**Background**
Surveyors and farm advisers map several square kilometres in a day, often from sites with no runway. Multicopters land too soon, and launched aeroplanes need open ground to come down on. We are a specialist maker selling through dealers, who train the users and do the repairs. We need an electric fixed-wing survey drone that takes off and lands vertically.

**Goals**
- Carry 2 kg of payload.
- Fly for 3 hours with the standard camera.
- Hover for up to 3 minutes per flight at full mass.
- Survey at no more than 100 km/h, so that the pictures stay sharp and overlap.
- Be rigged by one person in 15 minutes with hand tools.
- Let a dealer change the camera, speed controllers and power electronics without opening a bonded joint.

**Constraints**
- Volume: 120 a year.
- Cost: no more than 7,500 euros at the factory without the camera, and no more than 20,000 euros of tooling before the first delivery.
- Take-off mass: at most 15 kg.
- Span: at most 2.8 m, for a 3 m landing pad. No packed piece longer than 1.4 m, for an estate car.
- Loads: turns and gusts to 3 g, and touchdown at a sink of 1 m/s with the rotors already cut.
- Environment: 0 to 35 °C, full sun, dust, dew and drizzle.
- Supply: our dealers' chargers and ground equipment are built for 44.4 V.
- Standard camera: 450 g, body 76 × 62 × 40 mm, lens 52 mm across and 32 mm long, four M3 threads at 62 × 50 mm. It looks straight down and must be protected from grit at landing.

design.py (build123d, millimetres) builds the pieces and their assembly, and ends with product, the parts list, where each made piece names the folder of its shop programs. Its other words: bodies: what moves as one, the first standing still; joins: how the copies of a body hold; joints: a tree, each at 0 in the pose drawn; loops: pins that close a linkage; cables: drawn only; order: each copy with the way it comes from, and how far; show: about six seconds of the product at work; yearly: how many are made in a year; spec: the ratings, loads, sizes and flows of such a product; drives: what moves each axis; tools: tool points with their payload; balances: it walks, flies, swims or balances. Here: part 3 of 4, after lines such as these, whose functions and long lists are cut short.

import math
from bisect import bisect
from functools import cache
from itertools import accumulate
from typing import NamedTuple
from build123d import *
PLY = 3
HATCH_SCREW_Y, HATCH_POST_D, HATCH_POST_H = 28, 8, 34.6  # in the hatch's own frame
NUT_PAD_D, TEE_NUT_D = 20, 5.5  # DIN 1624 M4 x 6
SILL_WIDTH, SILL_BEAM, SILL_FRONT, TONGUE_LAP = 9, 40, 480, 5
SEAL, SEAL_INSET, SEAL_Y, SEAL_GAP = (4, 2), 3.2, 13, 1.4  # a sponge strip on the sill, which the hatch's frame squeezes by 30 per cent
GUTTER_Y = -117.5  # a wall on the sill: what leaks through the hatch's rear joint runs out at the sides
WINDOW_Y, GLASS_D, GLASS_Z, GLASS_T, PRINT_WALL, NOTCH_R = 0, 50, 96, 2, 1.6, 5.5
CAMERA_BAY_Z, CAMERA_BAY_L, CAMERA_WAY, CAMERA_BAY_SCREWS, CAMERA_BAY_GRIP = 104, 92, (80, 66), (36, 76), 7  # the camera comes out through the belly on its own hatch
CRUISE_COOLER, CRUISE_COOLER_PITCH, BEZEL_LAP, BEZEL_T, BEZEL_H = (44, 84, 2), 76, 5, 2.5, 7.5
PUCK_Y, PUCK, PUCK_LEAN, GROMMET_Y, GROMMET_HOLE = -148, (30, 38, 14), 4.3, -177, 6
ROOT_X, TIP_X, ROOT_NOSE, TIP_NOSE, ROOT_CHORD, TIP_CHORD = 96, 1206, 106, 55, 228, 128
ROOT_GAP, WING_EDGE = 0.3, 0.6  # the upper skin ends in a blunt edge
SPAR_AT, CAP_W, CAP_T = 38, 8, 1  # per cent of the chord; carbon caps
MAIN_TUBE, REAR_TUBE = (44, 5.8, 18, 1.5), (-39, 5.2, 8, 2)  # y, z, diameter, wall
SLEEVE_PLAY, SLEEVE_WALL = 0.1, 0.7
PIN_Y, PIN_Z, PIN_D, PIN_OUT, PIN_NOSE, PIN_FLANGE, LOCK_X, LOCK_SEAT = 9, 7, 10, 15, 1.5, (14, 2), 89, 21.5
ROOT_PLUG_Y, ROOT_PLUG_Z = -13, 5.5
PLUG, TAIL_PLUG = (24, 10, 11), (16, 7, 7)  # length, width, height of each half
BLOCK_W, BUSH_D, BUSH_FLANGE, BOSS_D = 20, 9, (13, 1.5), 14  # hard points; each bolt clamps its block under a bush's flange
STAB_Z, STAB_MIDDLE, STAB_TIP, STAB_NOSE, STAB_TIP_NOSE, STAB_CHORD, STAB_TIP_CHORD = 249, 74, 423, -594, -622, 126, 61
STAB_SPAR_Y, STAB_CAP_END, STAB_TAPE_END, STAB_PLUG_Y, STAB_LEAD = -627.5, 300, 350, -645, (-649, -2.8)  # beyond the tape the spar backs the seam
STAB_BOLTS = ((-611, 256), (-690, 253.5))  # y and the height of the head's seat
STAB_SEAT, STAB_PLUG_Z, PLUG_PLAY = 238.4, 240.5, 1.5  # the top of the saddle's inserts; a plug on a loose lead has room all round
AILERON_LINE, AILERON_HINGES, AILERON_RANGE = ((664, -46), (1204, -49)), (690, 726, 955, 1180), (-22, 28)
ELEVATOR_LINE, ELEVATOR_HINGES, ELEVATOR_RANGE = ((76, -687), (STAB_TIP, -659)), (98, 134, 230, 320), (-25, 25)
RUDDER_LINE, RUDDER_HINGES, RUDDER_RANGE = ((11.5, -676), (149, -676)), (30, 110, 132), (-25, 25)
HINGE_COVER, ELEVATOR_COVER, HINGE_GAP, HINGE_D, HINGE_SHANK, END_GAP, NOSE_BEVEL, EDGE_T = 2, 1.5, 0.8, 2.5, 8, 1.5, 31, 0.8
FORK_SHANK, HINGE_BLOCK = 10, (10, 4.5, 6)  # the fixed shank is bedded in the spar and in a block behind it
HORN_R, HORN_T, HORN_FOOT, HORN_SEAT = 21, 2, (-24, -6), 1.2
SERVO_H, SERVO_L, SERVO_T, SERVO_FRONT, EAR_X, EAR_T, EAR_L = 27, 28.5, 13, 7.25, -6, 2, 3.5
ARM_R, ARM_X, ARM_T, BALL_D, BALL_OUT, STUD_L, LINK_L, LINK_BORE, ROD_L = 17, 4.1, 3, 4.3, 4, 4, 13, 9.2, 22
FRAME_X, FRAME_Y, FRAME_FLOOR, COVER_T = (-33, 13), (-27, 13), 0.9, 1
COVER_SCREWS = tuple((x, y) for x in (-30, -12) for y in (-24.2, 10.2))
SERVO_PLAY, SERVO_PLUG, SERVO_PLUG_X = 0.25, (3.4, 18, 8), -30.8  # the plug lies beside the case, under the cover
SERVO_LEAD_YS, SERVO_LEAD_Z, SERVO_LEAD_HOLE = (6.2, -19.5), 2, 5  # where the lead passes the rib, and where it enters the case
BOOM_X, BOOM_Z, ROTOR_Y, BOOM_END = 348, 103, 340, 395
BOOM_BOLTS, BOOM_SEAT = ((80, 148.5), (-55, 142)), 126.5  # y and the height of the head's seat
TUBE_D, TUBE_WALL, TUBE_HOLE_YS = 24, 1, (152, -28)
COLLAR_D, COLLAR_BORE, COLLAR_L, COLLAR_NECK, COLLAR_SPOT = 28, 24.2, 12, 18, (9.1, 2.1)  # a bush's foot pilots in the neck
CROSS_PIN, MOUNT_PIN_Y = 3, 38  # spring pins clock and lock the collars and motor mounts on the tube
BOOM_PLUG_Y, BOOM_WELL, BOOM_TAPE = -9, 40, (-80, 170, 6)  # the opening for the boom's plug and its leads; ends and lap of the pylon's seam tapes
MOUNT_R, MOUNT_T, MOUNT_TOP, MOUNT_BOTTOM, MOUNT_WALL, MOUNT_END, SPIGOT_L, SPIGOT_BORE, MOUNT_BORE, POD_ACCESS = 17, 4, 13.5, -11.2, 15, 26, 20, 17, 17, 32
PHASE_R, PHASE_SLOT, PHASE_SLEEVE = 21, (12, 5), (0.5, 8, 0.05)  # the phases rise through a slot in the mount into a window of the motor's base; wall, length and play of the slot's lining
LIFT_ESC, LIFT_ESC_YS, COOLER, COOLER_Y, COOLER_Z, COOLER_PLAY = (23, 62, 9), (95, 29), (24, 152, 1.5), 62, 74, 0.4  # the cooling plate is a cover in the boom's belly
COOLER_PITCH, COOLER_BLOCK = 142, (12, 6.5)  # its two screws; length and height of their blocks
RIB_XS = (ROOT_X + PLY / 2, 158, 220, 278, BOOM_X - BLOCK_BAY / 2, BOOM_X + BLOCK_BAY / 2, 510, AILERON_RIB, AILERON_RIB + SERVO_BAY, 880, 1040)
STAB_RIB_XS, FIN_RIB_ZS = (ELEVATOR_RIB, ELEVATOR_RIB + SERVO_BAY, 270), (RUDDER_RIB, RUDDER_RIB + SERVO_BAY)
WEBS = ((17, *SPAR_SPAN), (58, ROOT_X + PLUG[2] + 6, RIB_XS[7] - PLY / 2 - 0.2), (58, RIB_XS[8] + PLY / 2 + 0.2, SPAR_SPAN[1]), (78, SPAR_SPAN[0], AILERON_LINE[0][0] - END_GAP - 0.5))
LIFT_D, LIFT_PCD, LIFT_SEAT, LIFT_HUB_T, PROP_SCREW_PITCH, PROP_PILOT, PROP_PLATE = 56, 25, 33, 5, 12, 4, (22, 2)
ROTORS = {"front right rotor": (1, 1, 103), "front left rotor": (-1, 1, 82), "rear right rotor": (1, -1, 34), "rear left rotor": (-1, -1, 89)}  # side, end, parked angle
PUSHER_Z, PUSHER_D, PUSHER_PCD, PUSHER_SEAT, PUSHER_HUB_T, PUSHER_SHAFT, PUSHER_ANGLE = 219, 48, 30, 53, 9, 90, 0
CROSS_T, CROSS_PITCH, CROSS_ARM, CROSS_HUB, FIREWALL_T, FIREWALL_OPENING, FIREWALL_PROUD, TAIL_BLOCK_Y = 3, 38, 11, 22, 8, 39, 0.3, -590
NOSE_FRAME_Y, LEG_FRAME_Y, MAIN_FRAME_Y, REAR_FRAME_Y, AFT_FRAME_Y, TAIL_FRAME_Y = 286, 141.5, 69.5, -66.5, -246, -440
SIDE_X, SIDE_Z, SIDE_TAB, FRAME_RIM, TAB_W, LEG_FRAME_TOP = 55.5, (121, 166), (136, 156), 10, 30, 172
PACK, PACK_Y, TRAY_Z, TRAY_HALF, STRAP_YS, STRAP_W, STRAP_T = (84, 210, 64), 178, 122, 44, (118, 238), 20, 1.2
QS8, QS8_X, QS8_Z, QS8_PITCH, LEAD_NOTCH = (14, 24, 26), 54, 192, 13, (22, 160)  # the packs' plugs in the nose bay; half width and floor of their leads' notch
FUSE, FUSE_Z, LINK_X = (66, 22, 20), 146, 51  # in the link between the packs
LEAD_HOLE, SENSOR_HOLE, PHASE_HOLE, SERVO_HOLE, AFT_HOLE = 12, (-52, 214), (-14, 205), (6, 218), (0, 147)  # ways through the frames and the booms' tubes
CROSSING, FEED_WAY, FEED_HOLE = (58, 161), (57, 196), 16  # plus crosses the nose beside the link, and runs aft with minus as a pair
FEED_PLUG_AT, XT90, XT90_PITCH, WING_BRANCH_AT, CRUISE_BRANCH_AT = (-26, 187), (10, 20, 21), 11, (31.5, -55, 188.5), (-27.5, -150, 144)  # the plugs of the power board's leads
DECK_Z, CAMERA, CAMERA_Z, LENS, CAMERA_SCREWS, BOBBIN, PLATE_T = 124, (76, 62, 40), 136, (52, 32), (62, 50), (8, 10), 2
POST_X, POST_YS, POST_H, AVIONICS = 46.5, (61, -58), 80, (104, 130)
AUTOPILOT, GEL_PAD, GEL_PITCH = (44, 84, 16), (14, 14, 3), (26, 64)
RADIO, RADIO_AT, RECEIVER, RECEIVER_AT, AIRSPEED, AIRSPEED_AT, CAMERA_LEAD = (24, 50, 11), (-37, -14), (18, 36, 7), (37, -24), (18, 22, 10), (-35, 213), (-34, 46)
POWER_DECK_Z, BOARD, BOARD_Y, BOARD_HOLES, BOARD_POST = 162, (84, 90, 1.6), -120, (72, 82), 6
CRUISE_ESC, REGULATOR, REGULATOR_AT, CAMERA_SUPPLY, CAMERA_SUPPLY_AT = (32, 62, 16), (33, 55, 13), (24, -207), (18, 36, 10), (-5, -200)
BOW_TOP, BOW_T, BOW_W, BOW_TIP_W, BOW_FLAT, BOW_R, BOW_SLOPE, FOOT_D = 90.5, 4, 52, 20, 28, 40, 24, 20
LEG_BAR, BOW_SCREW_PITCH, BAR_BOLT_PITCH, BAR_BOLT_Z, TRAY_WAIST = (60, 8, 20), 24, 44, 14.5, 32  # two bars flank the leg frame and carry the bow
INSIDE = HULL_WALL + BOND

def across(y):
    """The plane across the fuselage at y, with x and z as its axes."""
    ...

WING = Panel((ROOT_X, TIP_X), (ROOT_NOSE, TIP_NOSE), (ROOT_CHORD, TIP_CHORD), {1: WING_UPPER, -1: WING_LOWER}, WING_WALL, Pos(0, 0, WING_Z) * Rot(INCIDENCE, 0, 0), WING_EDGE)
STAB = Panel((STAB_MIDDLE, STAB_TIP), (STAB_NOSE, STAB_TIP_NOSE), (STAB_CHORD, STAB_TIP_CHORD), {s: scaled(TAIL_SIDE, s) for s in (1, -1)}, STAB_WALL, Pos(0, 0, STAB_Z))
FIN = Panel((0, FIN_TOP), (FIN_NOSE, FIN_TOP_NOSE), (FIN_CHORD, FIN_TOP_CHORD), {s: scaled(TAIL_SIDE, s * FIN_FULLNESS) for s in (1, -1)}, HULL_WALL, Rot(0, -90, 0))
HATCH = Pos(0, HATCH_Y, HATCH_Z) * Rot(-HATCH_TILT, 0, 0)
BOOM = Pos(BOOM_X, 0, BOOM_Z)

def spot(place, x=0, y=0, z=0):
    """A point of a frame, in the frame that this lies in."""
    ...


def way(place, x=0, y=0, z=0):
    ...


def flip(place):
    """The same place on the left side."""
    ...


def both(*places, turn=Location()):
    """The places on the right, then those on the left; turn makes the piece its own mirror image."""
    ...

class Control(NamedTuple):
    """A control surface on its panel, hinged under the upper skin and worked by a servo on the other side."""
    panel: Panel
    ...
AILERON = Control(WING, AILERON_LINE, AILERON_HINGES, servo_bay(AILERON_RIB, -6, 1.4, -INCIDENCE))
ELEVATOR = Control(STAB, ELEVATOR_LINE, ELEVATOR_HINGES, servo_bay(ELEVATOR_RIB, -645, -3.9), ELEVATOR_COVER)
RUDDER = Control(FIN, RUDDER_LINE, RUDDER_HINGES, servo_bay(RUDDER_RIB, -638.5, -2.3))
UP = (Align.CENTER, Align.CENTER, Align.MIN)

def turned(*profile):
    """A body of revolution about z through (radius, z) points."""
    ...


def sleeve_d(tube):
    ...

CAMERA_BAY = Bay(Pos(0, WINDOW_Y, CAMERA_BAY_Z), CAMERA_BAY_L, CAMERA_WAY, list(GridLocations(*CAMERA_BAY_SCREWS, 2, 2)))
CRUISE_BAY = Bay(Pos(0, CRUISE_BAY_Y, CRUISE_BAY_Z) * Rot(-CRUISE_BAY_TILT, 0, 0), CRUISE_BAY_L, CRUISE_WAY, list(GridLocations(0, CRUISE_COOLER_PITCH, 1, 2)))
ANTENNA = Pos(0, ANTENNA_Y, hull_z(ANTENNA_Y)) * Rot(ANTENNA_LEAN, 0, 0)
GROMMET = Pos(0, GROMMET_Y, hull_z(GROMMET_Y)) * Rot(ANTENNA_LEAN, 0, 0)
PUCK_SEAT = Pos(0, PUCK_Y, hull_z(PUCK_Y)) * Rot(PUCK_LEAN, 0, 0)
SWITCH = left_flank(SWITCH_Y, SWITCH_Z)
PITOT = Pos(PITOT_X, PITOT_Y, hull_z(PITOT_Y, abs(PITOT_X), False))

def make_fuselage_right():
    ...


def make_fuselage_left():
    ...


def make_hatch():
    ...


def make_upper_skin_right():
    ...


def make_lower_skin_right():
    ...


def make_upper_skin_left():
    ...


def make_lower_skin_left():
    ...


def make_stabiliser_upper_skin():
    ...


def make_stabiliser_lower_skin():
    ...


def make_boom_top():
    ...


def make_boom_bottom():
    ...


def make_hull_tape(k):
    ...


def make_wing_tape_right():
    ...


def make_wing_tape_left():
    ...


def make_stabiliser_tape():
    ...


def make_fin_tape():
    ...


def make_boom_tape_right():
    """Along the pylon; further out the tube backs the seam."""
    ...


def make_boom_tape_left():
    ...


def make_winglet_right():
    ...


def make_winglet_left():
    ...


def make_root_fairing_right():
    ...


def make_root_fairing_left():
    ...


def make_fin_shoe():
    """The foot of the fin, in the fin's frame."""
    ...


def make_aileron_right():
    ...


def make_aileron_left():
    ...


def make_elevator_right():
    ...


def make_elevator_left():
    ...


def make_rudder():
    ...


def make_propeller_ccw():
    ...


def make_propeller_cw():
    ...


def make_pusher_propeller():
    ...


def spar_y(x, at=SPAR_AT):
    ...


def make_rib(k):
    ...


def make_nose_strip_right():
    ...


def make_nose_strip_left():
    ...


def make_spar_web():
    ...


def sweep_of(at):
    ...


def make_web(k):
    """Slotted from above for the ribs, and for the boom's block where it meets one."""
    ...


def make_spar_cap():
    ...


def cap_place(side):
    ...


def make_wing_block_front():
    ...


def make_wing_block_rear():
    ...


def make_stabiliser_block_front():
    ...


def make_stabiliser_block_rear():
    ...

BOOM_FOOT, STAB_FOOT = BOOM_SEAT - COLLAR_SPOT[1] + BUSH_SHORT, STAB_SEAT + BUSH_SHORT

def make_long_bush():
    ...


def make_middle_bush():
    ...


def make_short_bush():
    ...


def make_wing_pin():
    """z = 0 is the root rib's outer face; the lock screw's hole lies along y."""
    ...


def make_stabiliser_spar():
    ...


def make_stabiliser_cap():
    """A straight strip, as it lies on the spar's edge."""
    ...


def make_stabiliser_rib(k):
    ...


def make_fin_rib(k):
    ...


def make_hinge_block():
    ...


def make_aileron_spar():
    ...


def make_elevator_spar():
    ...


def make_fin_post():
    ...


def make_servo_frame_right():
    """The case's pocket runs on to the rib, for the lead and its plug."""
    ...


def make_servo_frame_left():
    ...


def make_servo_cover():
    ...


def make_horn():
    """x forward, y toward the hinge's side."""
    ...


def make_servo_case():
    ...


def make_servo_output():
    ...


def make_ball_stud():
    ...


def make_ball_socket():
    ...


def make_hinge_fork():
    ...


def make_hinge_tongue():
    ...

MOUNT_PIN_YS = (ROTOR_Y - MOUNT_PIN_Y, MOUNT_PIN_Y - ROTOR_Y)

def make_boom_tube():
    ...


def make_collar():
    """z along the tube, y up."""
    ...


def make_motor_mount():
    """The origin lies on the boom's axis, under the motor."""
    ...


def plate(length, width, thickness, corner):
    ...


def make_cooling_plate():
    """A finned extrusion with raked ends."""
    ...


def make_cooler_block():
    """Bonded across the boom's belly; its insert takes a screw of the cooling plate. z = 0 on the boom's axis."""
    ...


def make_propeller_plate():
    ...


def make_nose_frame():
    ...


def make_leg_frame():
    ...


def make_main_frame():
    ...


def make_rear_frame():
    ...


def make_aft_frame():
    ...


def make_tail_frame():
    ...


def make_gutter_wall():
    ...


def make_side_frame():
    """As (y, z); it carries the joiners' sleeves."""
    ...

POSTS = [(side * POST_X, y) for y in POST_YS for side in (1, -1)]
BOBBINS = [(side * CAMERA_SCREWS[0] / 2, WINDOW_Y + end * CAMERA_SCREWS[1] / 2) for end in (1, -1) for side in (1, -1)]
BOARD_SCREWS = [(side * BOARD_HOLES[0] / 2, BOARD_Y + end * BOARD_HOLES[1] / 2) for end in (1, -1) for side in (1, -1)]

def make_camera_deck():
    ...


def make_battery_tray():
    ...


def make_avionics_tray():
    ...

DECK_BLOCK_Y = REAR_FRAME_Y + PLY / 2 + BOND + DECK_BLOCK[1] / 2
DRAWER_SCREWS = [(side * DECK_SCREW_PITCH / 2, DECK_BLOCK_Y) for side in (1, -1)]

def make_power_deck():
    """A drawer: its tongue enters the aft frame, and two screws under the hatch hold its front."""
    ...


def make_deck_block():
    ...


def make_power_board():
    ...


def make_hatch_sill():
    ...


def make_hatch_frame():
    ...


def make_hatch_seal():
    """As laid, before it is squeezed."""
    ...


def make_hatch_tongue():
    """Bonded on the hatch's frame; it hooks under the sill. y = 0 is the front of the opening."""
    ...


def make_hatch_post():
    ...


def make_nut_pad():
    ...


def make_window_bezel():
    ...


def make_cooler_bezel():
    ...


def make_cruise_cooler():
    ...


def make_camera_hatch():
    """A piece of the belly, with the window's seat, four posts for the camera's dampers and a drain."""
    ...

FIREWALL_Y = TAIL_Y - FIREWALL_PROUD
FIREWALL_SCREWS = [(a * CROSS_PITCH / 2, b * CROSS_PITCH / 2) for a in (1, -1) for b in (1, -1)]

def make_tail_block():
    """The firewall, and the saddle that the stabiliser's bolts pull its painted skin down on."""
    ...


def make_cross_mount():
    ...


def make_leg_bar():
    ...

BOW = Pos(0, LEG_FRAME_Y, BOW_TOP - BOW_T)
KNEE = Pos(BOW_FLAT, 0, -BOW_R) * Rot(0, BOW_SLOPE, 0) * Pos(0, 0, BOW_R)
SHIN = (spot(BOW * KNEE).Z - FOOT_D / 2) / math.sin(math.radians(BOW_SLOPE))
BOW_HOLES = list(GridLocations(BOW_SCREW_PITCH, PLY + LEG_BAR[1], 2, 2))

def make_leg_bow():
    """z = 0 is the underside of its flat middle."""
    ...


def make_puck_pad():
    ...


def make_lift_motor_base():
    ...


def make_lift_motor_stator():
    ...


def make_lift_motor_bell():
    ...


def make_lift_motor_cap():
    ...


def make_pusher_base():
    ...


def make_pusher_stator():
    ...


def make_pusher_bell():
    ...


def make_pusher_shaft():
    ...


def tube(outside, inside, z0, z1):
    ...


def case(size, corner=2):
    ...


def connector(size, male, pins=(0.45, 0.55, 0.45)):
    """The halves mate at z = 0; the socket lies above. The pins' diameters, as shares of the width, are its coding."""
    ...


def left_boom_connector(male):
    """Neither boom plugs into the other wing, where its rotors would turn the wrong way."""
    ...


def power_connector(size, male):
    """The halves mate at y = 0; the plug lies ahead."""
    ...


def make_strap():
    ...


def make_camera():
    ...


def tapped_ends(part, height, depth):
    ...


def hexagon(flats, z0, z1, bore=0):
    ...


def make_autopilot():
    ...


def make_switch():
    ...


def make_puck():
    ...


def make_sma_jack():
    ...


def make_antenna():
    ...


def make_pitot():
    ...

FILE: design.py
def make_damper():
    with BuildPart() as p:
        Cylinder(BOBBIN[0] / 2, BOBBIN[1], align=UP)
        Cylinder(1.5, BOBBIN[1] + 5, align=UP)
        Cylinder(1.5, 4.6, align=UP, mode=Mode.SUBTRACT)
    return p.part


def make_foot():
    with BuildPart() as p:
        Sphere(FOOT_D / 2)
        split(bisect_by=Plane.XY, keep=Keep.BOTTOM)
        Cylinder(2, BOW_T + 6, align=UP)
    return p.part


def spring_pin(length):  # ISO 8752
    r, half = CROSS_PIN / 2 + 0.02, length / 2
    return turned((r - 0.6, -half), (r - 0.2, -half), (r, 0.5 - half), (r, half - 0.5), (r - 0.2, half), (r - 0.6, half))


def make_tee_nut():
    return turned((2, -1), (7.5, -1), (7.5, 0), (TEE_NUT_D / 2, 0), (TEE_NUT_D / 2, 2 * PLY - 0.2), (2, 2 * PLY - 0.2))


def screw(d, length, head):
    with BuildPart() as p:
        add(turned((0, -length), (d / 2 - 0.35, -length), (d / 2, 0.35 - length), (d / 2, 0), *head, (0, head[-1][1])))
        add(hexagon(0.7 * d, head[-1][1] * 0.45, 10), mode=Mode.SUBTRACT)
    return p.part


def cap_screw(d, length):  # ISO 4762
    r = {3: 5.5, 4: 7}[d] / 2
    return screw(d, length, ((r, 0), (r, 0.9 * d), (0.9 * r, d)))


def button_screw(d, length):  # ISO 7380
    return screw(d, length, ((0.95 * d, 0), (0.95 * d, 0.08 * d), (0.86 * d, 0.22 * d), (0.45 * d, 0.55 * d)))


def lock_nut(d):  # ISO 10511
    flats, body, height = {3: (5.5, 2.4, 4), 4: (7, 3.2, 5), 6: (10, 5.2, 7)}[d]
    with BuildPart() as p:
        add([hexagon(flats, 0, body, d), tube(0.94 * flats, d, body, height)])
    return p.part


def make_tapping_screw():  # ISO 7049 ST2.2 x 6.5
    with BuildPart() as p:
        add(turned((0, -6.5), (0.2, -6.5), (1.1, -4.7), (1.1, 0), (2.1, 0), (2.1, 1.05), (1.4, 1.8), (0, 1.8)))
        with Locations((0, 0, 0.9)), PolarLocations(0, 2, angular_range=180):
            Box(2.2, 0.5, 1, align=UP, mode=Mode.SUBTRACT)
    return p.part


def make_grommet():
    return turned((1.6, -2.6), (4.5, -2.6), (4.5, -1.4), (GROMMET_HOLE / 2, -1.4), (GROMMET_HOLE / 2, 0), (4.5, 0), (4.2, 1.2), (1.6, 1.5))


def lead_grommet(hole):
    r, half = hole / 2, PLY / 2
    side = ((r - 1.25, half + 1.2), (r + 1, half + 1.2), (r + 1.25, half), (r, half))
    return turned(*side, *((x, -z) for x, z in side[::-1]))


def make_phase_sleeve():
    wall, length, play = PHASE_SLEEVE
    with BuildPart() as p:
        with BuildSketch(Plane.XY.offset(MOUNT_TOP - play)), Locations((0, PHASE_R)):
            SlotOverall(*(size - 2 * play for size in PHASE_SLOT))
            SlotOverall(*(size - 2 * (play + wall) for size in PHASE_SLOT), mode=Mode.SUBTRACT)
        extrude(amount=-length)
    return p.part


def sleeve(joiner, length):
    return tube(sleeve_d(joiner), joiner[2] + SLEEVE_PLAY, 0, length)


def joiner(size, half):
    r, bore = size[2] / 2, size[2] / 2 - size[3]
    return turned((bore, -half), (r - 0.5, -half), (r, 0.5 - half), (r, half - 0.5), (r - 0.5, half), (bore, half))


# ---------------------------------------------------------------- where the pieces stand
OVER, ROUND, DOWNWARD = Rot(0, 180, 0), Rot(0, 0, 180), Rot(180, 0, 0)
ALONG_X, ON_EDGE = Plane.YZ.location, Rot(90, 0, 0)


def sided(place, hand, turn=Location()):
    return place if hand > 0 else flip(place) * turn


def station(panel, x, y=0, z=0):
    """Across the span: x forward, y up, z outboard."""
    return panel.place * Pos(x, y, z) * ALONG_X


def bolt_circle(pcd):
    return [Rot(0, 0, turn) * Pos(pcd / 2, 0) for turn in range(45, 360, 90)]


class Rig(NamedTuple):
    """One of the five control surfaces with its servo; k is its number, from 1 to 5."""
    name: str
    k: int
    control: Control
    hand: int
    range: tuple
    surface: str
    spar: str
    frame: str
    ribs: tuple
    first_hinge: int

    def at(self, place, turn=Location()):
        return sided(self.control.panel.place * place, self.hand, turn)

    @property
    def hinges(self):
        return [self.at(self.control.frame * Pos(self.control.run(x), 0)) for x in self.control.hinges]

    @property
    def hinge_numbers(self):
        return range(self.first_hinge, self.first_hinge + len(self.control.hinges))

    @property
    def studs(self):
        return [self.at(ball * ALONG_X) for ball in (self.control.arm_ball, self.control.horn_ball)]

    @property
    def sockets(self):
        """Each looks along its x at the other."""
        ends = []
        for near, far in (self.studs, self.studs[::-1]):
            run, out = (far.position - near.position).normalized(), way(near, z=1)
            ends.append(Plane(near.position, run, out - run * out.dot(run)).location)
        return ends

    @property
    def rod(self):
        a, b = self.sockets
        return a * Pos(((b.position - a.position).length + ROD_L) / 2, 0) * ALONG_X


RIGS = (Rig("right aileron", 1, AILERON, 1, AILERON_RANGE, "Aileron right-1", "Aileron spar-1", "Servo frame right-1", ("Wing rib H-1", "Wing rib I-1"), 1),
        Rig("left aileron", 2, AILERON, -1, AILERON_RANGE, "Aileron left-1", "Aileron spar-2", "Servo frame left-1", ("Wing rib H-2", "Wing rib I-2"), 5),
        Rig("right elevator", 3, ELEVATOR, 1, ELEVATOR_RANGE, "Elevator right-1", "Elevator spar-1", "Servo frame right-2", ("Stabiliser rib A-1", "Stabiliser rib B-1"), 9),
        Rig("left elevator", 4, ELEVATOR, -1, ELEVATOR_RANGE, "Elevator left-1", "Elevator spar-2", "Servo frame left-2", ("Stabiliser rib A-2", "Stabiliser rib B-2"), 13),
        Rig("rudder", 5, RUDDER, 1, RUDDER_RANGE, "Rudder-1", "Fin post-1", "Servo frame right-3", ("Fin rib A-1", "Fin rib B-1"), 17))
HINGE_SPARS = [r.at(r.control.frame * Pos(0, HINGE_GAP + PLY / 2) * ON_EDGE, OVER) for r in RIGS]
HORNS = [r.at(r.control.frame * r.control.horn * ALONG_X, OVER) for r in RIGS]
COVER_Z = -SERVO_T / 2 - COVER_T
HINGE_BLOCKS = [at * Pos(0, HINGE_GAP + PLY + 0.05 + HINGE_BLOCK[2] / 2) * ON_EDGE for r in RIGS for at in r.hinges]

WING_RIBS = [both(station(WING, x), turn=OVER) for x in RIB_XS]
STAB_RIBS = [both(station(STAB, x), turn=OVER) for x in (*STAB_RIB_XS, STAB_TIP - PLY / 2)]
SPAR_WEB, *WING_WEBS = (both(WING.place * Pos(ROOT_X, spar_y(ROOT_X, at)) * Rot(0, 0, sweep_of(at)) * Pos(-ROOT_X, 0) * ON_EDGE, turn=OVER) for at in (SPAR_AT, *(web[0] for web in WEBS)))
JOINER_END = BOOM_X + BLOCK_W / 2
ROOT_PLUG = station(WING, ROOT_X - ROOT_GAP / 2, ROOT_PLUG_Y, ROOT_PLUG_Z) * DOWNWARD
BOOM_PLUG = Pos(BOOM_X, BOOM_PLUG_Y, BOOM_SEAT) * Rot(0, 0, 90)
WING_PLUGS, LEFT_BOOM_PLUG = [*both(ROOT_PLUG, turn=ROUND), BOOM_PLUG], flip(BOOM_PLUG) * ROUND
STAB_PLUG = Pos(0, STAB_PLUG_Y, STAB_PLUG_Z) * Rot(0, 0, 90) * DOWNWARD

MOUNTS = [Pos(side * BOOM_X, end * ROTOR_Y, BOOM_Z) * Rot(0, 0, 90 + 90 * end) for side, end, _ in ROTORS.values()]
STATORS = [at * Pos(0, 0, MOUNT_TOP) for at in MOUNTS]
BELLS = [Pos(at.position) * Rot(0, 0, angle) for at, (_, _, angle) in zip(STATORS, ROTORS.values())]
PROP_SEATS = [at * Pos(0, 0, LIFT_SEAT) for at in BELLS]
PUSHER = Pos(0, FIREWALL_Y - CROSS_T, PUSHER_Z) * ON_EDGE
PUSHER_BELL = PUSHER * Rot(0, 0, PUSHER_ANGLE)
PUSHER_NUT = PUSHER_BELL * Pos(0, 0, PUSHER_SEAT + PUSHER_HUB_T)

AVIONICS_Z, BOARD_Z = DECK_Z + POST_H + PLATE_T, POWER_DECK_Z + BOARD_POST
AUTOPILOT_AT = Pos(0, sum(POST_YS) / 2, AVIONICS_Z + GEL_PAD[2])
AIRSPEED_PLACE = Pos(AIRSPEED_AT[0], NOSE_FRAME_Y + PLY / 2, AIRSPEED_AT[1]) * Rot(-90, 0, 0)
QS8_Y = NOSE_FRAME_Y + 4.5

BATTERY_PLUGS = both(Pos(QS8_X, QS8_Y, QS8_Z), turn=OVER)
FEED_PLUG = Pos(0, *FEED_PLUG_AT) * Rot(0, -90, 0) * ROUND
BRANCH_PLUGS = [*both(Pos(*WING_BRANCH_AT) * Rot(0, 90, 0)), Pos(*CRUISE_BRANCH_AT) * Rot(0, 90, 0)]
FUSE_Y = NOSE_FRAME_Y + PLY / 2 + FUSE[1] / 2
LEAD_GROMMETS = [*both(Pos(LINK_X, NOSE_FRAME_Y, FUSE_Z) * ON_EDGE), *both(Pos(CROSSING[0], NOSE_FRAME_Y, CROSSING[1]) * ON_EDGE),
                 Pos(SERVO_HOLE[0], TAIL_FRAME_Y, SERVO_HOLE[1]) * ON_EDGE, *(at for y in TUBE_HOLE_YS for at in both(BOOM * Pos(0, y, (PLY - TUBE_D) / 2)))]
FEED_GROMMETS = [Pos(x, y, z) * ON_EDGE for (x, z), y in ((FEED_WAY, MAIN_FRAME_Y), (AFT_HOLE, AFT_FRAME_Y), (PHASE_HOLE, TAIL_FRAME_Y))]
COOLER_SCREWS = [at for end in (1, -1) for at in both(Pos(BOOM_X, COOLER_Y + end * COOLER_PITCH / 2, COOLER_Z))]
CRUISE_SCREWS, CAMERA_HATCH_SCREWS = ([bay.seat * at for at in bay.screws] for bay in (CRUISE_BAY, CAMERA_BAY))
BAR_BOLTS = both(Pos(BAR_BOLT_PITCH / 2, LEG_FRAME_Y - PLY / 2 - LEG_BAR[1], BOW_TOP + BAR_BOLT_Z) * ON_EDGE)
FEET = both(BOW * KNEE * Pos(SHIN, 0))
PAD_SINK = 0.6


def copies(piece, places):
    return [at * piece for at in places]


if __name__ == "__main__":
    assembly = Compound(children=[
        make_fuselage_right(),  # Fuselage right-1
        make_fuselage_left(),  # Fuselage left-1
        across(NOSE_FRAME_Y).location * make_nose_frame(),  # Nose frame-1
        across(LEG_FRAME_Y).location * make_leg_frame(),  # Leg frame-1
        across(MAIN_FRAME_Y).location * make_main_frame(),  # Main frame-1
        across(REAR_FRAME_Y).location * make_rear_frame(),  # Rear frame-1
        across(AFT_FRAME_Y).location * make_aft_frame(),  # Aft frame-1
        across(TAIL_FRAME_Y).location * make_tail_frame(),  # Tail frame-1
        *copies(make_side_frame(), both(Pos(SIDE_X, 0) * ALONG_X, turn=OVER)),  # Side frame
        Pos(0, 0, DECK_Z) * make_camera_deck(),  # Camera deck-1
        Pos(0, 0, TRAY_Z) * make_battery_tray(),  # Battery tray-1
        Pos(0, 0, POWER_DECK_Z) * make_power_deck(),  # Power deck-1
        Pos(0, DECK_BLOCK_Y, POWER_DECK_Z - PLY) * make_deck_block(),  # Deck block-1
        *copies(tube(4, 3, -5, 0), [Pos(x, y, POWER_DECK_Z - PLY) for x, y in DRAWER_SCREWS]),  # Deck insert
        *copies(button_screw(3, 8), [Pos(x, y, POWER_DECK_Z) for x, y in DRAWER_SCREWS]),  # Drawer screw
        *copies(lead_grommet(LEAD_HOLE), LEAD_GROMMETS),  # Lead grommet
        *copies(lead_grommet(FEED_HOLE), FEED_GROMMETS),  # Feed grommet
        make_hull_tape(0),  # Hull tape A-1
        make_hull_tape(1),  # Hull tape B-1
        make_hull_tape(2),  # Hull tape C-1
        make_hull_tape(3),  # Hull tape D-1
        make_hull_tape(4),  # Hull tape E-1
        FIN.place * make_fin_tape(),  # Fin tape-1
        make_window_bezel(),  # Window bezel-1
        make_cooler_bezel(),  # Cooler bezel-1
        *copies(tube(4, 3, -5, 0), [at * DOWNWARD for at in CAMERA_HATCH_SCREWS + CRUISE_SCREWS]),  # Bezel insert
        make_camera_hatch(),  # Camera hatch-1
        *copies(button_screw(3, 12), [at * Pos(0, 0, -CAMERA_BAY_GRIP) * DOWNWARD for at in CAMERA_HATCH_SCREWS]),  # Belly hatch screw
        Pos(0, WINDOW_Y, GLASS_Z) * turned((0, 0), (GLASS_D / 2, 0), (GLASS_D / 2, GLASS_T), (0, GLASS_T)),  # Window-1
        make_tail_block(),  # Tail block-1
        *copies(tube(5, 4, -8, 0), [Pos(0, y, STAB_SEAT) for y, _ in STAB_BOLTS]),  # Saddle insert
        *copies(tube(4, 3, -5, 0), [PUSHER * Pos(x, y, -CROSS_T) for x, y in FIREWALL_SCREWS]),  # Firewall insert
        station(FIN, FIN_RIB_ZS[0]) * make_fin_rib(0),  # Fin rib A-1
        station(FIN, FIN_RIB_ZS[1]) * make_fin_rib(1),  # Fin rib B-1
        HINGE_SPARS[4] * make_fin_post(),  # Fin post-1
        FIN.place * make_fin_shoe(),  # Fin shoe-1
        *copies(make_leg_bar(), [Pos(0, LEG_FRAME_Y + end * (PLY + LEG_BAR[1]) / 2, BOW_TOP) for end in (1, -1)]),  # Leg bar
        *copies(cap_screw(4, 25), BAR_BOLTS),  # Bar bolt
        *copies(lock_nut(4), [at * Pos(0, 0, -PLY - 2 * LEG_BAR[1]) * DOWNWARD for at in BAR_BOLTS]),  # Bar nut
        BOW * make_leg_bow(),  # Leg bow-1
        *copies(cap_screw(4, 16), [BOW * at * DOWNWARD for at in BOW_HOLES]),  # Bow screw
        *copies(make_foot(), FEET),  # Foot
        *copies(lock_nut(4), [at * Pos(0, 0, BOW_T) for at in FEET]),  # Foot nut

        HATCH * make_hatch_sill(),  # Hatch sill-1
        HATCH * Pos(0, HATCH_SCREW_Y, -PLY) * make_nut_pad(),  # Nut pad-1
        HATCH * Pos(0, HATCH_SCREW_Y, -2 * PLY) * make_tee_nut(),  # Tee nut-1
        across(GUTTER_Y).location * make_gutter_wall(),  # Gutter wall-1
        HATCH * make_hatch_seal(),  # Hatch seal-1
        HATCH * make_hatch(),  # Hatch-1
        HATCH * Pos(0, 0, SEAL_GAP) * make_hatch_frame(),  # Hatch frame-1
        HATCH * Pos(0, SILL_FRONT) * make_hatch_tongue(),  # Hatch tongue-1
        HATCH * Pos(0, HATCH_SCREW_Y) * make_hatch_post(),  # Hatch post-1
        HATCH * Pos(0, HATCH_SCREW_Y, HATCH_POST_H) * button_screw(4, 40),  # Hatch screw-1

        WING.place * make_root_fairing_right(),  # Root fairing right-1
        WING.place * make_root_fairing_left(),  # Root fairing left-1
        station(WING, ROOT_GAP - ROOT_X, *MAIN_TUBE[:2]) * sleeve(MAIN_TUBE, 2 * (ROOT_X - ROOT_GAP)),  # Main centre sleeve-1
        station(WING, ROOT_GAP - ROOT_X, *REAR_TUBE[:2]) * sleeve(REAR_TUBE, 2 * (ROOT_X - ROOT_GAP)),  # Rear centre sleeve-1
        station(WING, 0, *MAIN_TUBE[:2]) * joiner(MAIN_TUBE, JOINER_END),  # Main joiner-1
        station(WING, 0, *REAR_TUBE[:2]) * joiner(REAR_TUBE, JOINER_END),  # Rear joiner-1
        WING.place * make_upper_skin_right(),  # Upper skin right-1
        WING.place * make_lower_skin_right(),  # Lower skin right-1
        WING.place * make_upper_skin_left(),  # Upper skin left-1
        WING.place * make_lower_skin_left(),  # Lower skin left-1
        WING.place * make_winglet_right(),  # Winglet right-1
        WING.place * make_winglet_left(),  # Winglet left-1
        WING.place * make_nose_strip_right(),  # Nose strip right-1
        WING.place * make_nose_strip_left(),  # Nose strip left-1
        WING.place * make_wing_tape_right(),  # Wing tape right-1
        WING.place * make_wing_tape_left(),  # Wing tape left-1
        *copies(make_rib(0), WING_RIBS[0]),  # Wing rib A
        *copies(make_rib(1), WING_RIBS[1]),  # Wing rib B
        *copies(make_rib(2), WING_RIBS[2]),  # Wing rib C
        *copies(make_rib(3), WING_RIBS[3]),  # Wing rib D
        *copies(make_rib(4), WING_RIBS[4]),  # Wing rib E
        *copies(make_rib(5), WING_RIBS[5]),  # Wing rib F
        *copies(make_rib(6), WING_RIBS[6]),  # Wing rib G
        *copies(make_rib(7), WING_RIBS[7]),  # Wing rib H
        *copies(make_rib(8), WING_RIBS[8]),  # Wing rib I
        *copies(make_rib(9), WING_RIBS[9]),  # Wing rib J
        *copies(make_rib(10), WING_RIBS[10]),  # Wing rib K
        *copies(make_spar_web(), SPAR_WEB),  # Spar web
        *copies(make_web(0), WING_WEBS[0]),  # Wing web A
        *copies(make_web(1), WING_WEBS[1]),  # Wing web B
        *copies(make_web(2), WING_WEBS[2]),  # Wing web C
        *copies(make_web(3), WING_WEBS[3]),  # Wing web D
        *copies(make_spar_cap(), [at for side in (-1, 1) for at in both(WING.place * cap_place(side))]),  # Spar cap
        *copies(make_aileron_spar(), HINGE_SPARS[:2]),  # Aileron spar
        *copies(make_wing_block_front(), both(WING.place * Pos(BOOM_X, 0))),  # Wing block front
        *copies(make_wing_block_rear(), both(WING.place * Pos(BOOM_X, 0))),  # Wing block rear
        *copies(make_long_bush(), both(Pos(BOOM_X, BOOM_BOLTS[0][0], BOOM_FOOT))),  # Long bush
        *copies(make_middle_bush(), [*both(Pos(BOOM_X, BOOM_BOLTS[1][0], BOOM_FOOT)), Pos(0, STAB_BOLTS[0][0], STAB_FOOT)]),  # Middle bush
        *copies(sleeve(MAIN_TUBE, JOINER_END - ROOT_X), both(station(WING, ROOT_X, *MAIN_TUBE[:2]))),  # Main wing sleeve
        *copies(sleeve(REAR_TUBE, JOINER_END - ROOT_X), both(station(WING, ROOT_X, *REAR_TUBE[:2]))),  # Rear wing sleeve
        *copies(make_wing_pin(), both(station(WING, ROOT_X, PIN_Y, PIN_Z))),  # Wing pin
        *copies(button_screw(4, 16), both(WING.place * Pos(LOCK_X, PIN_Y, LOCK_SEAT))),  # Wing lock screw
        *copies(connector(PLUG, False), WING_PLUGS),  # Wing socket
        *copies(connector(PLUG, True), WING_PLUGS),  # Wing plug
        LEFT_BOOM_PLUG * left_boom_connector(False),  # Left boom socket-1
        LEFT_BOOM_PLUG * left_boom_connector(True),  # Left boom plug-1

        STAB.place * make_stabiliser_upper_skin(),  # Stabiliser upper skin-1
        STAB.place * make_stabiliser_lower_skin(),  # Stabiliser lower skin-1
        *copies(make_stabiliser_tape(), both(STAB.place, turn=OVER)),  # Stabiliser tape
        STAB.place * Pos(0, STAB_SPAR_Y) * ON_EDGE * make_stabiliser_spar(),  # Stabiliser spar-1
        *copies(make_stabiliser_cap(), [STAB.place * Pos(0, STAB_SPAR_Y) * turn * ON_EDGE for turn in (DOWNWARD, Location())]),  # Stabiliser cap
        *copies(make_stabiliser_rib(0), STAB_RIBS[0]),  # Stabiliser rib A
        *copies(make_stabiliser_rib(1), STAB_RIBS[1]),  # Stabiliser rib B
        *copies(make_stabiliser_rib(2), STAB_RIBS[2]),  # Stabiliser rib C
        *copies(make_stabiliser_rib(3), STAB_RIBS[3]),  # Stabiliser rib D
        *copies(make_elevator_spar(), HINGE_SPARS[2:4]),  # Elevator spar
        STAB.place * make_stabiliser_block_front(),  # Stabiliser block front-1
        STAB.place * make_stabiliser_block_rear(),  # Stabiliser block rear-1
        Pos(0, STAB_BOLTS[1][0], STAB_FOOT) * make_short_bush(),  # Short bush-1
        Pos(0, *STAB_BOLTS[0]) * cap_screw(4, 25),  # Front stabiliser bolt-1
        Pos(0, *STAB_BOLTS[1]) * cap_screw(4, 25),  # Rear stabiliser bolt-1
        STAB_PLUG * connector(TAIL_PLUG, False),  # Tail socket-1
        STAB_PLUG * connector(TAIL_PLUG, True),  # Tail plug-1

        RIGS[0].at(AILERON.frame) * make_aileron_right(),  # Aileron right-1
        RIGS[1].at(AILERON.frame) * make_aileron_left(),  # Aileron left-1
        RIGS[2].at(ELEVATOR.frame) * make_elevator_right(),  # Elevator right-1
        RIGS[3].at(ELEVATOR.frame) * make_elevator_left(),  # Elevator left-1
        RIGS[4].at(RUDDER.frame) * make_rudder(),  # Rudder-1
        *copies(make_hinge_fork(), [at for r in RIGS for at in r.hinges]),  # Hinge fork
        *copies(make_hinge_tongue(), [at for r in RIGS for at in r.hinges]),  # Hinge tongue
        *copies(make_hinge_block(), HINGE_BLOCKS),  # Hinge block
        *copies(make_horn(), HORNS),  # Horn
        *copies(make_servo_frame_right(), [r.at(r.control.servo) for r in RIGS if r.hand > 0]),  # Servo frame right
        *copies(make_servo_frame_left(), [r.at(r.control.servo) for r in RIGS if r.hand < 0]),  # Servo frame left
        *copies(make_servo_case(), [r.at(r.control.servo, OVER) for r in RIGS]),  # Servo case
        *copies(make_servo_output(), [r.at(r.control.servo, ROUND) for r in RIGS]),  # Servo output
        *copies(Box(*SERVO_PLUG), [r.at(r.control.servo * Pos(SERVO_PLUG_X, sum(SERVO_LEAD_YS) / 2, SERVO_LEAD_Z)) for r in RIGS]),  # Servo plug
        *copies(make_servo_cover(), [r.at(r.control.servo * Pos(0, 0, COVER_Z + COVER_T / 2), OVER) for r in RIGS]),  # Servo cover
        *copies(make_tapping_screw(), [r.at(r.control.servo * Pos(x, y, COVER_Z) * DOWNWARD) for r in RIGS for x, y in COVER_SCREWS]),  # Cover screw
        *copies(make_ball_stud(), [at for r in RIGS for at in r.studs]),  # Ball stud
        *copies(make_ball_socket(), [at for r in RIGS for at in r.sockets]),  # Ball socket
        *copies(turned((0, 0), (1, 0), (1, -ROD_L), (0, -ROD_L)), [r.rod for r in RIGS]),  # Push rod
        *copies(hexagon(4, 0, 1.6, 2), [at * Pos(LINK_L, 0) * ALONG_X for r in RIGS for at in r.sockets]),  # Rod nut
        *copies(hexagon(4, 0, 1.6, 2), [r.studs[1] * Pos(0, 0, -BALL_OUT - HORN_T) * DOWNWARD for r in RIGS]),  # Horn nut

        *copies(make_boom_top(), both(BOOM)),  # Boom top
        *copies(make_boom_bottom(), both(BOOM)),  # Boom bottom
        *copies(make_boom_tape_right(), both(BOOM)),  # Boom tape right
        *copies(make_boom_tape_left(), both(BOOM)),  # Boom tape left
        *copies(make_boom_tube(), both(BOOM)),  # Boom tube
        *copies(make_collar(), [at for y, _ in BOOM_BOLTS for at in both(BOOM * Pos(0, y) * ON_EDGE)]),  # Collar
        *copies(spring_pin(COLLAR_D), [at for y, _ in BOOM_BOLTS for at in both(BOOM * Pos(0, y) * ALONG_X)]),  # Collar pin
        *copies(spring_pin(TUBE_D), [at for y in MOUNT_PIN_YS for at in both(BOOM * Pos(0, y) * ALONG_X)]),  # Mount pin
        *copies(cap_screw(4, 30), both(Pos(BOOM_X, *BOOM_BOLTS[0]))),  # Front boom bolt
        *copies(cap_screw(4, 25), both(Pos(BOOM_X, *BOOM_BOLTS[1]))),  # Rear boom bolt
        *copies(make_cooling_plate(), both(Pos(BOOM_X, COOLER_Y, COOLER_Z))),  # Cooling plate
        *copies(make_cooler_block(), [at * Pos(0, 0, BOOM_Z - COOLER_Z) for at in COOLER_SCREWS]),  # Cooler block
        *copies(tube(4, 3, -5, 0), [at * Pos(0, 0, COOLER[2]) * DOWNWARD for at in COOLER_SCREWS]),  # Cooler insert
        *copies(button_screw(3, 6), [at * DOWNWARD for at in (*COOLER_SCREWS, *(at * Pos(0, 0, -CRUISE_COOLER[2]) for at in CRUISE_SCREWS))]),  # Cooler screw
        *copies(case(LIFT_ESC), [at for y in LIFT_ESC_YS for at in both(Pos(BOOM_X, y, COOLER_Z + COOLER[2]))]),  # Lift controller
        *copies(make_motor_mount(), MOUNTS),  # Motor mount
        *copies(make_phase_sleeve(), MOUNTS),  # Phase sleeve
        *copies(make_lift_motor_base(), STATORS),  # Lift motor base
        *copies(make_lift_motor_stator(), STATORS),  # Lift motor stator
        *copies(tube(11, 5, 0, 5), [at * Pos(0, 0, z) for at in STATORS for z in (2, 16)]),  # Lift motor bearing
        *copies(make_lift_motor_bell(), BELLS),  # Lift motor bell
        *copies(make_lift_motor_cap(), BELLS),  # Lift motor cap
        *copies(cap_screw(3, 8), [at * hole * Pos(0, 0, -MOUNT_T) * DOWNWARD for at in STATORS for hole in bolt_circle(LIFT_PCD)]),  # Lift motor screw
        *copies(make_propeller_ccw(), (PROP_SEATS[0], PROP_SEATS[3])),  # Propeller CCW
        *copies(make_propeller_cw(), (PROP_SEATS[1], PROP_SEATS[2])),  # Propeller CW
        *copies(make_propeller_plate(), [at * Pos(0, 0, LIFT_HUB_T) for at in PROP_SEATS]),  # Propeller plate
        *copies(button_screw(3, 12), [at * Pos(side * PROP_SCREW_PITCH / 2, 0, LIFT_HUB_T + PROP_PLATE[1]) for at in PROP_SEATS for side in (1, -1)]),  # Propeller screw

        PUSHER * make_cross_mount(),  # Cross mount-1
        *copies(cap_screw(3, 8), [PUSHER * Pos(x, y) for x, y in FIREWALL_SCREWS]),  # Firewall screw
        *copies(cap_screw(4, 8), [PUSHER * hole * Pos(0, 0, -CROSS_T) * DOWNWARD for hole in bolt_circle(PUSHER_PCD)]),  # Cruise motor screw
        PUSHER * make_pusher_base(),  # Cruise motor base-1
        PUSHER * make_pusher_stator(),  # Cruise motor stator-1
        *copies(tube(13, 6, 0, 5), [PUSHER * Pos(0, 0, z) for z in (2, 34)]),  # Cruise motor bearing
        PUSHER_BELL * make_pusher_bell(),  # Cruise motor bell-1
        PUSHER_BELL * make_pusher_shaft(),  # Cruise motor shaft-1
        PUSHER_NUT * DOWNWARD * make_pusher_propeller(),  # Pusher propeller-1
        PUSHER_NUT * tube(12, 6.4, 0, 1.6),  # Pusher washer-1
        PUSHER_NUT * Pos(0, 0, 1.6) * lock_nut(6),  # Pusher nut-1

        *copies(case(PACK, 4), [Pos(0, PACK_Y, TRAY_Z + k * PACK[2]) for k in (0, 1)]),  # Battery pack
        *copies(make_strap(), [Pos(0, y, TRAY_Z + PACK[2] - PLY / 2) for y in STRAP_YS]),  # Battery strap
        *copies(power_connector(QS8, False), BATTERY_PLUGS),  # Battery socket
        *copies(power_connector(QS8, True), BATTERY_PLUGS),  # Battery plug
        FEED_PLUG * power_connector(QS8, False),  # Feed socket-1
        FEED_PLUG * power_connector(QS8, True),  # Feed plug-1
        *copies(power_connector(XT90, False), BRANCH_PLUGS),  # Branch socket
        *copies(power_connector(XT90, True), BRANCH_PLUGS),  # Branch plug
        Pos(0, FUSE_Y, FUSE_Z - FUSE[2] / 2) * case(FUSE, 4),  # Main fuse-1
        Pos(0, BOARD_Y, BOARD_Z) * make_power_board(),  # Power board-1
        *copies(tube(6, 3.2, 0, BOARD_POST), [Pos(x, y, POWER_DECK_Z) for x, y in BOARD_SCREWS]),  # Board spacer
        *copies(cap_screw(3, 16), [Pos(x, y, BOARD_Z + BOARD[2]) for x, y in BOARD_SCREWS]),  # Board screw
        *copies(lock_nut(3), [Pos(x, y, POWER_DECK_Z - PLY) * DOWNWARD for x, y in BOARD_SCREWS]),  # Board nut
        CRUISE_BAY.seat * Pos(0, 0, -CRUISE_COOLER[2]) * make_cruise_cooler(),  # Cruise cooler-1
        CRUISE_BAY.seat * case(CRUISE_ESC),  # Cruise controller-1
        Pos(*CAMERA_SUPPLY_AT, POWER_DECK_Z) * case(CAMERA_SUPPLY),  # Camera regulator-1
        Pos(*REGULATOR_AT, POWER_DECK_Z) * case(REGULATOR),  # Servo regulator-1
        *copies(make_damper(), [Pos(x, y, CAMERA_Z - BOBBIN[1]) for x, y in BOBBINS]),  # Damper
        *copies(tapped_ends(hexagon(5.5, 0, POST_H), POST_H, 8), [Pos(x, y, DECK_Z) for x, y in POSTS]),  # Standoff
        *copies(button_screw(3, 6), [Pos(x, y, DECK_Z - PLY) * DOWNWARD for x, y in POSTS]),  # Deck screw
        *copies(button_screw(3, 6), [Pos(x, y, CAMERA_Z - BOBBIN[1] - 2) * DOWNWARD for x, y in BOBBINS]),  # Damper screw
        Pos(0, WINDOW_Y, CAMERA_Z) * make_camera(),  # Camera-1
        Pos(0, 0, AVIONICS_Z - PLATE_T) * make_avionics_tray(),  # Avionics tray-1
        *copies(button_screw(3, 6), [Pos(x, y, AVIONICS_Z) for x, y in POSTS]),  # Tray screw
        *copies(plate(*GEL_PAD, 1), [AUTOPILOT_AT * Pos(0, 0, -GEL_PAD[2]) * at for at in GridLocations(*GEL_PITCH, 2, 2)]),  # Gel pad
        AUTOPILOT_AT * make_autopilot(),  # Autopilot-1
        Pos(*RADIO_AT, AVIONICS_Z) * case(RADIO),  # Telemetry radio-1
        Pos(*RECEIVER_AT, AVIONICS_Z) * case(RECEIVER),  # Receiver-1
        SWITCH * make_switch(),  # Arming switch-1
        SWITCH * hexagon(10, 0.05, 1.8, 7),  # Switch nut-1
        AIRSPEED_PLACE * case(AIRSPEED),  # Airspeed sensor-1
        PITOT * make_pitot(),  # Pitot-1
        PUCK_SEAT * Pos(0, 0, -PAD_SINK) * make_puck_pad(),  # Puck pad-1
        PUCK_SEAT * Pos(0, 0, 2 - PAD_SINK) * make_puck(),  # Satellite puck-1
        GROMMET * make_grommet(),  # Grommet-1
        ANTENNA * make_sma_jack(),  # Antenna jack-1
        ANTENNA * hexagon(8, 0.05, 1.8, 6.35),  # Antenna nut-1
        ANTENNA * Pos(0, 0, 2.2) * make_antenna(),  # Antenna-1
    ])


# ---------------------------------------------------------------- the product
def of(name, *numbers):
    return [f"{name}-{k}" for k in numbers]


def run_of(name, k, each):
    """The k-th set of so many copies."""
    return of(name, *range((k - 1) * each + 1, k * each + 1))


def xyz(v):
    return [round(c, 4) for c in Vector(v)]


def made(material, finish, *names, **more):
    return {name: {"folder": name.lower().replace(" ", "_"), "material": material, "finish": finish, **more} for name in names}


def standard(size, *names):
    return {name: {"bought": size} for name in names}


def bought(what, finish, material, grams, *threads, **more):
    return {"bought": what, "finish": finish, "material": material, "grams": grams, **({"threads": list(threads)} if threads else {}), **more}


def thread(d, a, b, male=False):
    return {"male": male, "d": d, "pitch": {2: 0.4, 3: 0.5, 4: 0.7, 6: 1, 6.35: 0.706, 7: 0.75}[d], "from": xyz(a), "to": xyz(b)}


def tapped(d, depth, places):
    return [thread(d, at.position, spot(at, z=depth)) for at in places]


def glued(piece, *others, how="glue"):
    return [[piece, other, how] for other in others]


def put(names, start, travel):
    return {"put": [names] if isinstance(names, str) else list(names), "from": xyz(start), "travel": travel}


def group(name, first, *steps):
    return {"group": name, "steps": [{"put": [first] if isinstance(first, str) else first}, *steps]}


X, Y, Z = Vector(1, 0, 0), Vector(0, 1, 0), Vector(0, 0, 1)
WING_UP, HATCH_UP, CRUISE_OUT = way(WING.place, z=1), way(HATCH, z=1), way(CRUISE_BAY.seat, z=-1)
SIDES = ((1, "right", 1), (2, "left", -1))
RIB_NAMES, WEB_NAMES, STAB_RIB_NAMES = ([f"{name} {c}" for c in letters] for name, letters in (("Wing rib", "ABCDEFGHIJK"), ("Wing web", "ABCD"), ("Stabiliser rib", "ABCD")))
HULL_TAPES, BOOM_SOCKETS, BOOM_PLUGS = [f"Hull tape {c}-1" for c in "ABCDE"], {1: "Wing socket-3", 2: "Left boom socket-1"}, {1: "Wing plug-3", 2: "Left boom plug-1"}
TAPE_GRAMS = {"Hull tape A": 2.9, "Hull tape B": 0.8, "Hull tape C": 0.9, "Hull tape D": 3.5, "Hull tape E": 4.7, "Fin tape": 1.4, "Wing tape right": 7.6, "Wing tape left": 7.6,
              "Stabiliser tape": 2.5, "Boom tape right": 1.6, "Boom tape left": 1.6}
LIFT_MOTOR, CRUISE_MOTOR = "brushless outrunner motor 5008, 240 rpm/V, 44.4 V 40 A", "brushless outrunner motor 4130, 230 rpm/V, 44.4 V 55 A"
SERVO, BALL_LINK, HINGE_POINT = "metal-geared servo 0.75 N m, 5 to 8.4 V, with its arm", "ball link M2 with threaded ball stud", "pinned hinge point 2.5 with barbed shanks, cut to 10 and 8"
PROPELLERS = ("Propeller CCW-1", "Propeller CW-1", "Propeller CW-2", "Propeller CCW-2")
CRUISE_ROTOR = ["Cruise motor bell-1", "Cruise motor shaft-1"]
HULL_HALVES = ("Fuselage right-1", "Fuselage left-1")
FRAMES = [f"{name} frame-1" for name in ("Nose", "Leg", "Main", "Rear", "Aft", "Tail")]

PIECES = {
    **made("PC", "white paint", "Fuselage right", "Fuselage left", "Hatch", "Upper skin right", "Lower skin right", "Upper skin left", "Lower skin left",
           "Stabiliser upper skin", "Stabiliser lower skin", "Boom top", "Boom bottom"),
    **made("PA12", "white paint", "Winglet right", "Winglet left", "Root fairing right", "Root fairing left", "Fin shoe", "Camera hatch"),
    **made("PA12", "white plastic", "Wing block front", "Wing block rear", "Stabiliser block front", "Stabiliser block rear", "Servo frame right", "Servo frame left",
           "Hatch tongue", "Window bezel", "Cooler bezel", "Tail block", "Deck block", "Cooler block", "Nose strip right", "Nose strip left"),
    **made("cedar", "white paint", "Aileron right", "Aileron left", "Elevator right", "Elevator left", "Rudder"),
    **made("plywood", "plywood", *(name[:-2] for name in FRAMES if name != "Leg frame-1"), "Side frame", "Camera deck", "Battery tray", "Power deck", "Hatch sill", "Hatch frame", "Nut pad",
           "Gutter wall", "Hinge block", *RIB_NAMES[1:], *WEB_NAMES, "Spar web", "Aileron spar", "Stabiliser spar", *STAB_RIB_NAMES[:-1], "Elevator spar", "Fin rib A", "Fin rib B", "Fin post"),
    **made("plywood", "white paint", STAB_RIB_NAMES[-1]),
    **made("ABS", "white plastic", "Servo cover"),
    **made("phenolic laminate", "black plastic", "Horn", "Avionics tray"),
    **made("foam", "black rubber", "Puck pad"),
    **made("aluminium 7075-T6", "aluminium", "Boom tube", "Leg frame"),
    **made("aluminium 7075-T6", "black anodised aluminium", "Leg bow"),
    **made("aluminium 6063-T6", "black anodised aluminium", "Cooling plate"),
    **made("aluminium 6061-T6", "aluminium", RIB_NAMES[0], "Cruise cooler", "Hatch post", "Long bush", "Middle bush", "Short bush"),
    **made("aluminium 6061-T6", "black anodised aluminium", "Motor mount", "Propeller plate", "Cross mount"),
    **made("aluminium 6061-T6", "aluminium", "Collar", threads=[thread(4, (0, BOOM_SEAT - BOOM_Z - COLLAR_SPOT[1], 0), (0, TUBE_D / 2, 0))]),
    **made("aluminium 6061-T6", "aluminium", "Leg bar", threads=tapped(4, LEG_BAR[2], GridLocations(BOW_SCREW_PITCH, 0, 2, 1))),
    **made("aluminium 6061-T6", "aluminium", "Wing pin", threads=[thread(4, (0, PIN_D / 2, LOCK_X - ROOT_X), (0, -PIN_D / 2, LOCK_X - ROOT_X))]),
    **made("FR4", "green", "Power board"),

    "Lift motor base": bought(LIFT_MOTOR, "black anodised aluminium", "aluminium", 30, *tapped(3, 5, bolt_circle(LIFT_PCD))),
    "Lift motor stator": bought(LIFT_MOTOR, "copper", "copper", 98),
    "Lift motor bearing": bought(LIFT_MOTOR, "steel", "steel", 2),
    "Lift motor bell": bought(LIFT_MOTOR, "blackened steel", "steel", 52),
    "Lift motor cap": bought(LIFT_MOTOR, "aluminium", "aluminium", 37, *tapped(3, -7, [Pos(side * PROP_SCREW_PITCH / 2, 0, LIFT_SEAT) for side in (1, -1)])),
    "Cruise motor base": bought(CRUISE_MOTOR, "black anodised aluminium", "aluminium", 32, *tapped(4, 6, bolt_circle(PUSHER_PCD))),
    "Cruise motor stator": bought(CRUISE_MOTOR, "copper", "copper", 150),
    "Cruise motor bearing": bought(CRUISE_MOTOR, "steel", "steel", 4),
    "Cruise motor bell": bought(CRUISE_MOTOR, "blackened steel", "steel", 110),
    "Cruise motor shaft": bought(CRUISE_MOTOR, "steel", "steel", 24, thread(6, (0, 0, PUSHER_SEAT + 4), (0, 0, PUSHER_SHAFT - 16), True)),
    "Propeller CCW": bought("carbon propeller 17 x 5.8, anticlockwise", "black plastic", "carbon fibre", 28),
    "Propeller CW": bought("carbon propeller 17 x 5.8, clockwise", "black plastic", "carbon fibre", 28),
    "Pusher propeller": bought("carbon pusher propeller 15 x 10", "black plastic", "carbon fibre", 34),
    "Lift controller": bought("brushless speed controller 12S 40 A, 60 A peak", "black plastic", "aluminium", 53),
    "Cruise controller": bought("brushless speed controller 12S 60 A, 80 A peak", "black plastic", "aluminium", 85),
    "Servo regulator": bought("switching regulator 3S to 14S, 5.3 V 10 A", "black plastic", "aluminium", 57),
    "Camera regulator": bought("switching regulator 3S to 14S, 5 V 3 A", "black plastic", "aluminium", 14),
    "Servo case": bought(SERVO, "black plastic", "aluminium", 24),
    "Servo output": bought(SERVO, "black anodised aluminium", "aluminium", 2, thread(2, (ARM_X - ARM_T, 0, -ARM_R), (ARM_X, 0, -ARM_R))),
    "Ball stud": bought(BALL_LINK, "steel", "steel", 0.6, thread(2, (0, 0, -BALL_OUT), (0, 0, -BALL_OUT - STUD_L), True)),
    "Ball socket": bought(BALL_LINK, "black plastic", "PA6-GF30", 0.3, thread(2, (LINK_L, 0, 0), (LINK_L - LINK_BORE, 0, 0))),
    "Hinge fork": bought(HINGE_POINT, "white plastic", "PA6", 0.06),
    "Hinge tongue": bought(HINGE_POINT, "white plastic", "PA6", 0.05),
    "Spar cap": bought("pultruded carbon strip 8 x 1", "black plastic", "carbon fibre", 14),
    "Stabiliser cap": bought("pultruded carbon strip 3 x 1", "black plastic", "carbon fibre", 2.8),
    "Main joiner": bought("carbon tube 18 x 15 x 716", "black plastic", "carbon fibre", 86),
    "Rear joiner": bought("carbon tube 8 x 4 x 716", "black plastic", "carbon fibre", 42),
    "Main centre sleeve": bought("carbon sleeve for an 18 mm joiner, 191 long", "black plastic", "carbon fibre", 12),
    "Rear centre sleeve": bought("carbon sleeve for an 8 mm joiner, 191 long", "black plastic", "carbon fibre", 6),
    "Main wing sleeve": bought("carbon sleeve for an 18 mm joiner, 262 long", "black plastic", "carbon fibre", 17),
    "Rear wing sleeve": bought("carbon sleeve for an 8 mm joiner, 262 long", "black plastic", "carbon fibre", 8),
    "Wing socket": bought("blind-mate socket, 2 x 75 A and 6 signal contacts", "yellow plastic", "PA6", 7),
    "Wing plug": bought("blind-mate plug, 2 x 75 A and 6 signal contacts", "yellow plastic", "PA6", 7),
    "Left boom socket": bought("blind-mate socket, coding B, 2 x 75 A and 6 signal contacts", "yellow plastic", "PA6", 7),
    "Left boom plug": bought("blind-mate plug, coding B, 2 x 75 A and 6 signal contacts", "yellow plastic", "PA6", 7),
    "Tail socket": bought("keyed servo socket, 6 contacts of 5 A", "green plastic", "PA6", 2),
    "Tail plug": bought("keyed servo plug, 6 contacts of 5 A", "green plastic", "PA6", 2),
    "Servo plug": bought("three-pin servo plug in its socket, keyed and latched, 3 A", "black plastic", "PA6", 0.8),
    "Battery pack": bought("lithium-ion battery pack 6S 22.2 V 30 Ah with protection and thermistor", "blue plastic", "lithium-ion cells", 2600),
    "Battery strap": bought("hook-and-loop strap 20 x 550 with buckle", "black fabric", "fabric", 8, flexible=True),
    "Battery socket": bought("QS8 connector, 110 A, 300 A peak", "black plastic", "PA6", 17),
    "Battery plug": bought("QS8-S anti-spark plug, 110 A, 300 A peak", "black plastic", "PA6", 18),
    "Feed socket": bought("QS8 in-line socket, 110 A, 300 A peak", "black plastic", "PA6", 17),
    "Feed plug": bought("QS8 in-line plug, 110 A, 300 A peak", "black plastic", "PA6", 17),
    "Branch socket": bought("XT90 in-line socket, 45 A, 90 A peak", "yellow plastic", "PA6", 7),
    "Branch plug": bought("XT90 in-line plug, 45 A, 90 A peak", "yellow plastic", "PA6", 7),
    "Main fuse": bought("in-line holder with MIDI fuse 58 V 150 A", "black plastic", "PA6", 32),
    "Autopilot": bought("autopilot with gyros, accelerometers, barometer and two power inputs, 5 V 2.5 W", "dark grey plastic", "aluminium", 75),
    "Telemetry radio": bought("telemetry radio 900 MHz, 5 V 2 W", "aluminium", "aluminium", 18),
    "Receiver": bought("radio control receiver 2.4 GHz, 5 V 0.3 W", "black plastic", "ABS", 6),
    "Airspeed sensor": bought("differential pressure sensor, 5 V", "black plastic", "ABS", 5),
    "Pitot": bought("pitot-static tube on its mast", "aluminium", "aluminium", 4),
    "Arming switch": bought("panel push switch M7, 5 V 0.5 A", "red plastic", "ABS", 3, thread(7, (0, 0, -INSIDE), (0, 0, 3), True)),
    "Switch nut": bought("panel nut M7 x 0.75", "nickel", "brass", 0.7, thread(7, (0, 0, 0.05), (0, 0, 1.8))),
    "Camera": bought("mapping camera 61 MP with 35 mm lens, 5 V 6 W", "black plastic", "aluminium", 450, *tapped(3, 6, GridLocations(*CAMERA_SCREWS, 2, 2))),
    "Window": bought("optical glass disc 50 x 2", "clear", "glass", 10),
    "Satellite puck": bought("GNSS receiver with antenna and compass, 5 V 0.5 W", "black plastic", "ABS", 24),
    "Antenna jack": bought("SMA bulkhead jack", "brass", "brass", 4, thread(6.35, (0, 0, -1.6), (0, 0, 9), True)),
    "Antenna nut": bought("SMA nut 1/4-36", "brass", "brass", 0.35, thread(6.35, (0, 0, 0.05), (0, 0, 1.8))),
    "Antenna": bought("SMA whip antenna 900 MHz", "black plastic", "ABS", 14, thread(6.35, (0, 0, 0), (0, 0, 7))),
    "Grommet": bought("rubber grommet 3 x 6", "black rubber", "rubber", 0.2),
    "Lead grommet": bought("rubber grommet 9.5 x 12 for a 3 mm wall", "black rubber", "rubber", 0.4),
    "Phase sleeve": bought("silicone sleeving 8 x 0.5, cut to 8", "black rubber", "rubber", 0.1),
    "Feed grommet": bought("rubber grommet 13.5 x 16 for a 3 mm wall", "black rubber", "rubber", 0.6),
    "Hatch seal": bought("self-adhesive sponge strip 4 x 2, from the roll", "black rubber", "foam", 1.5),
    **{name: bought("glass-fibre seam tape 0.3 thick, from the roll", "white fabric", "glass fibre", grams, flexible=True) for name, grams in TAPE_GRAMS.items()},
    "Collar pin": bought(f"spring pin ISO 8752 3 x {COLLAR_D}", "blackened steel", "steel", 1),
    "Mount pin": bought(f"spring pin ISO 8752 3 x {TUBE_D}", "blackened steel", "steel", 0.8),
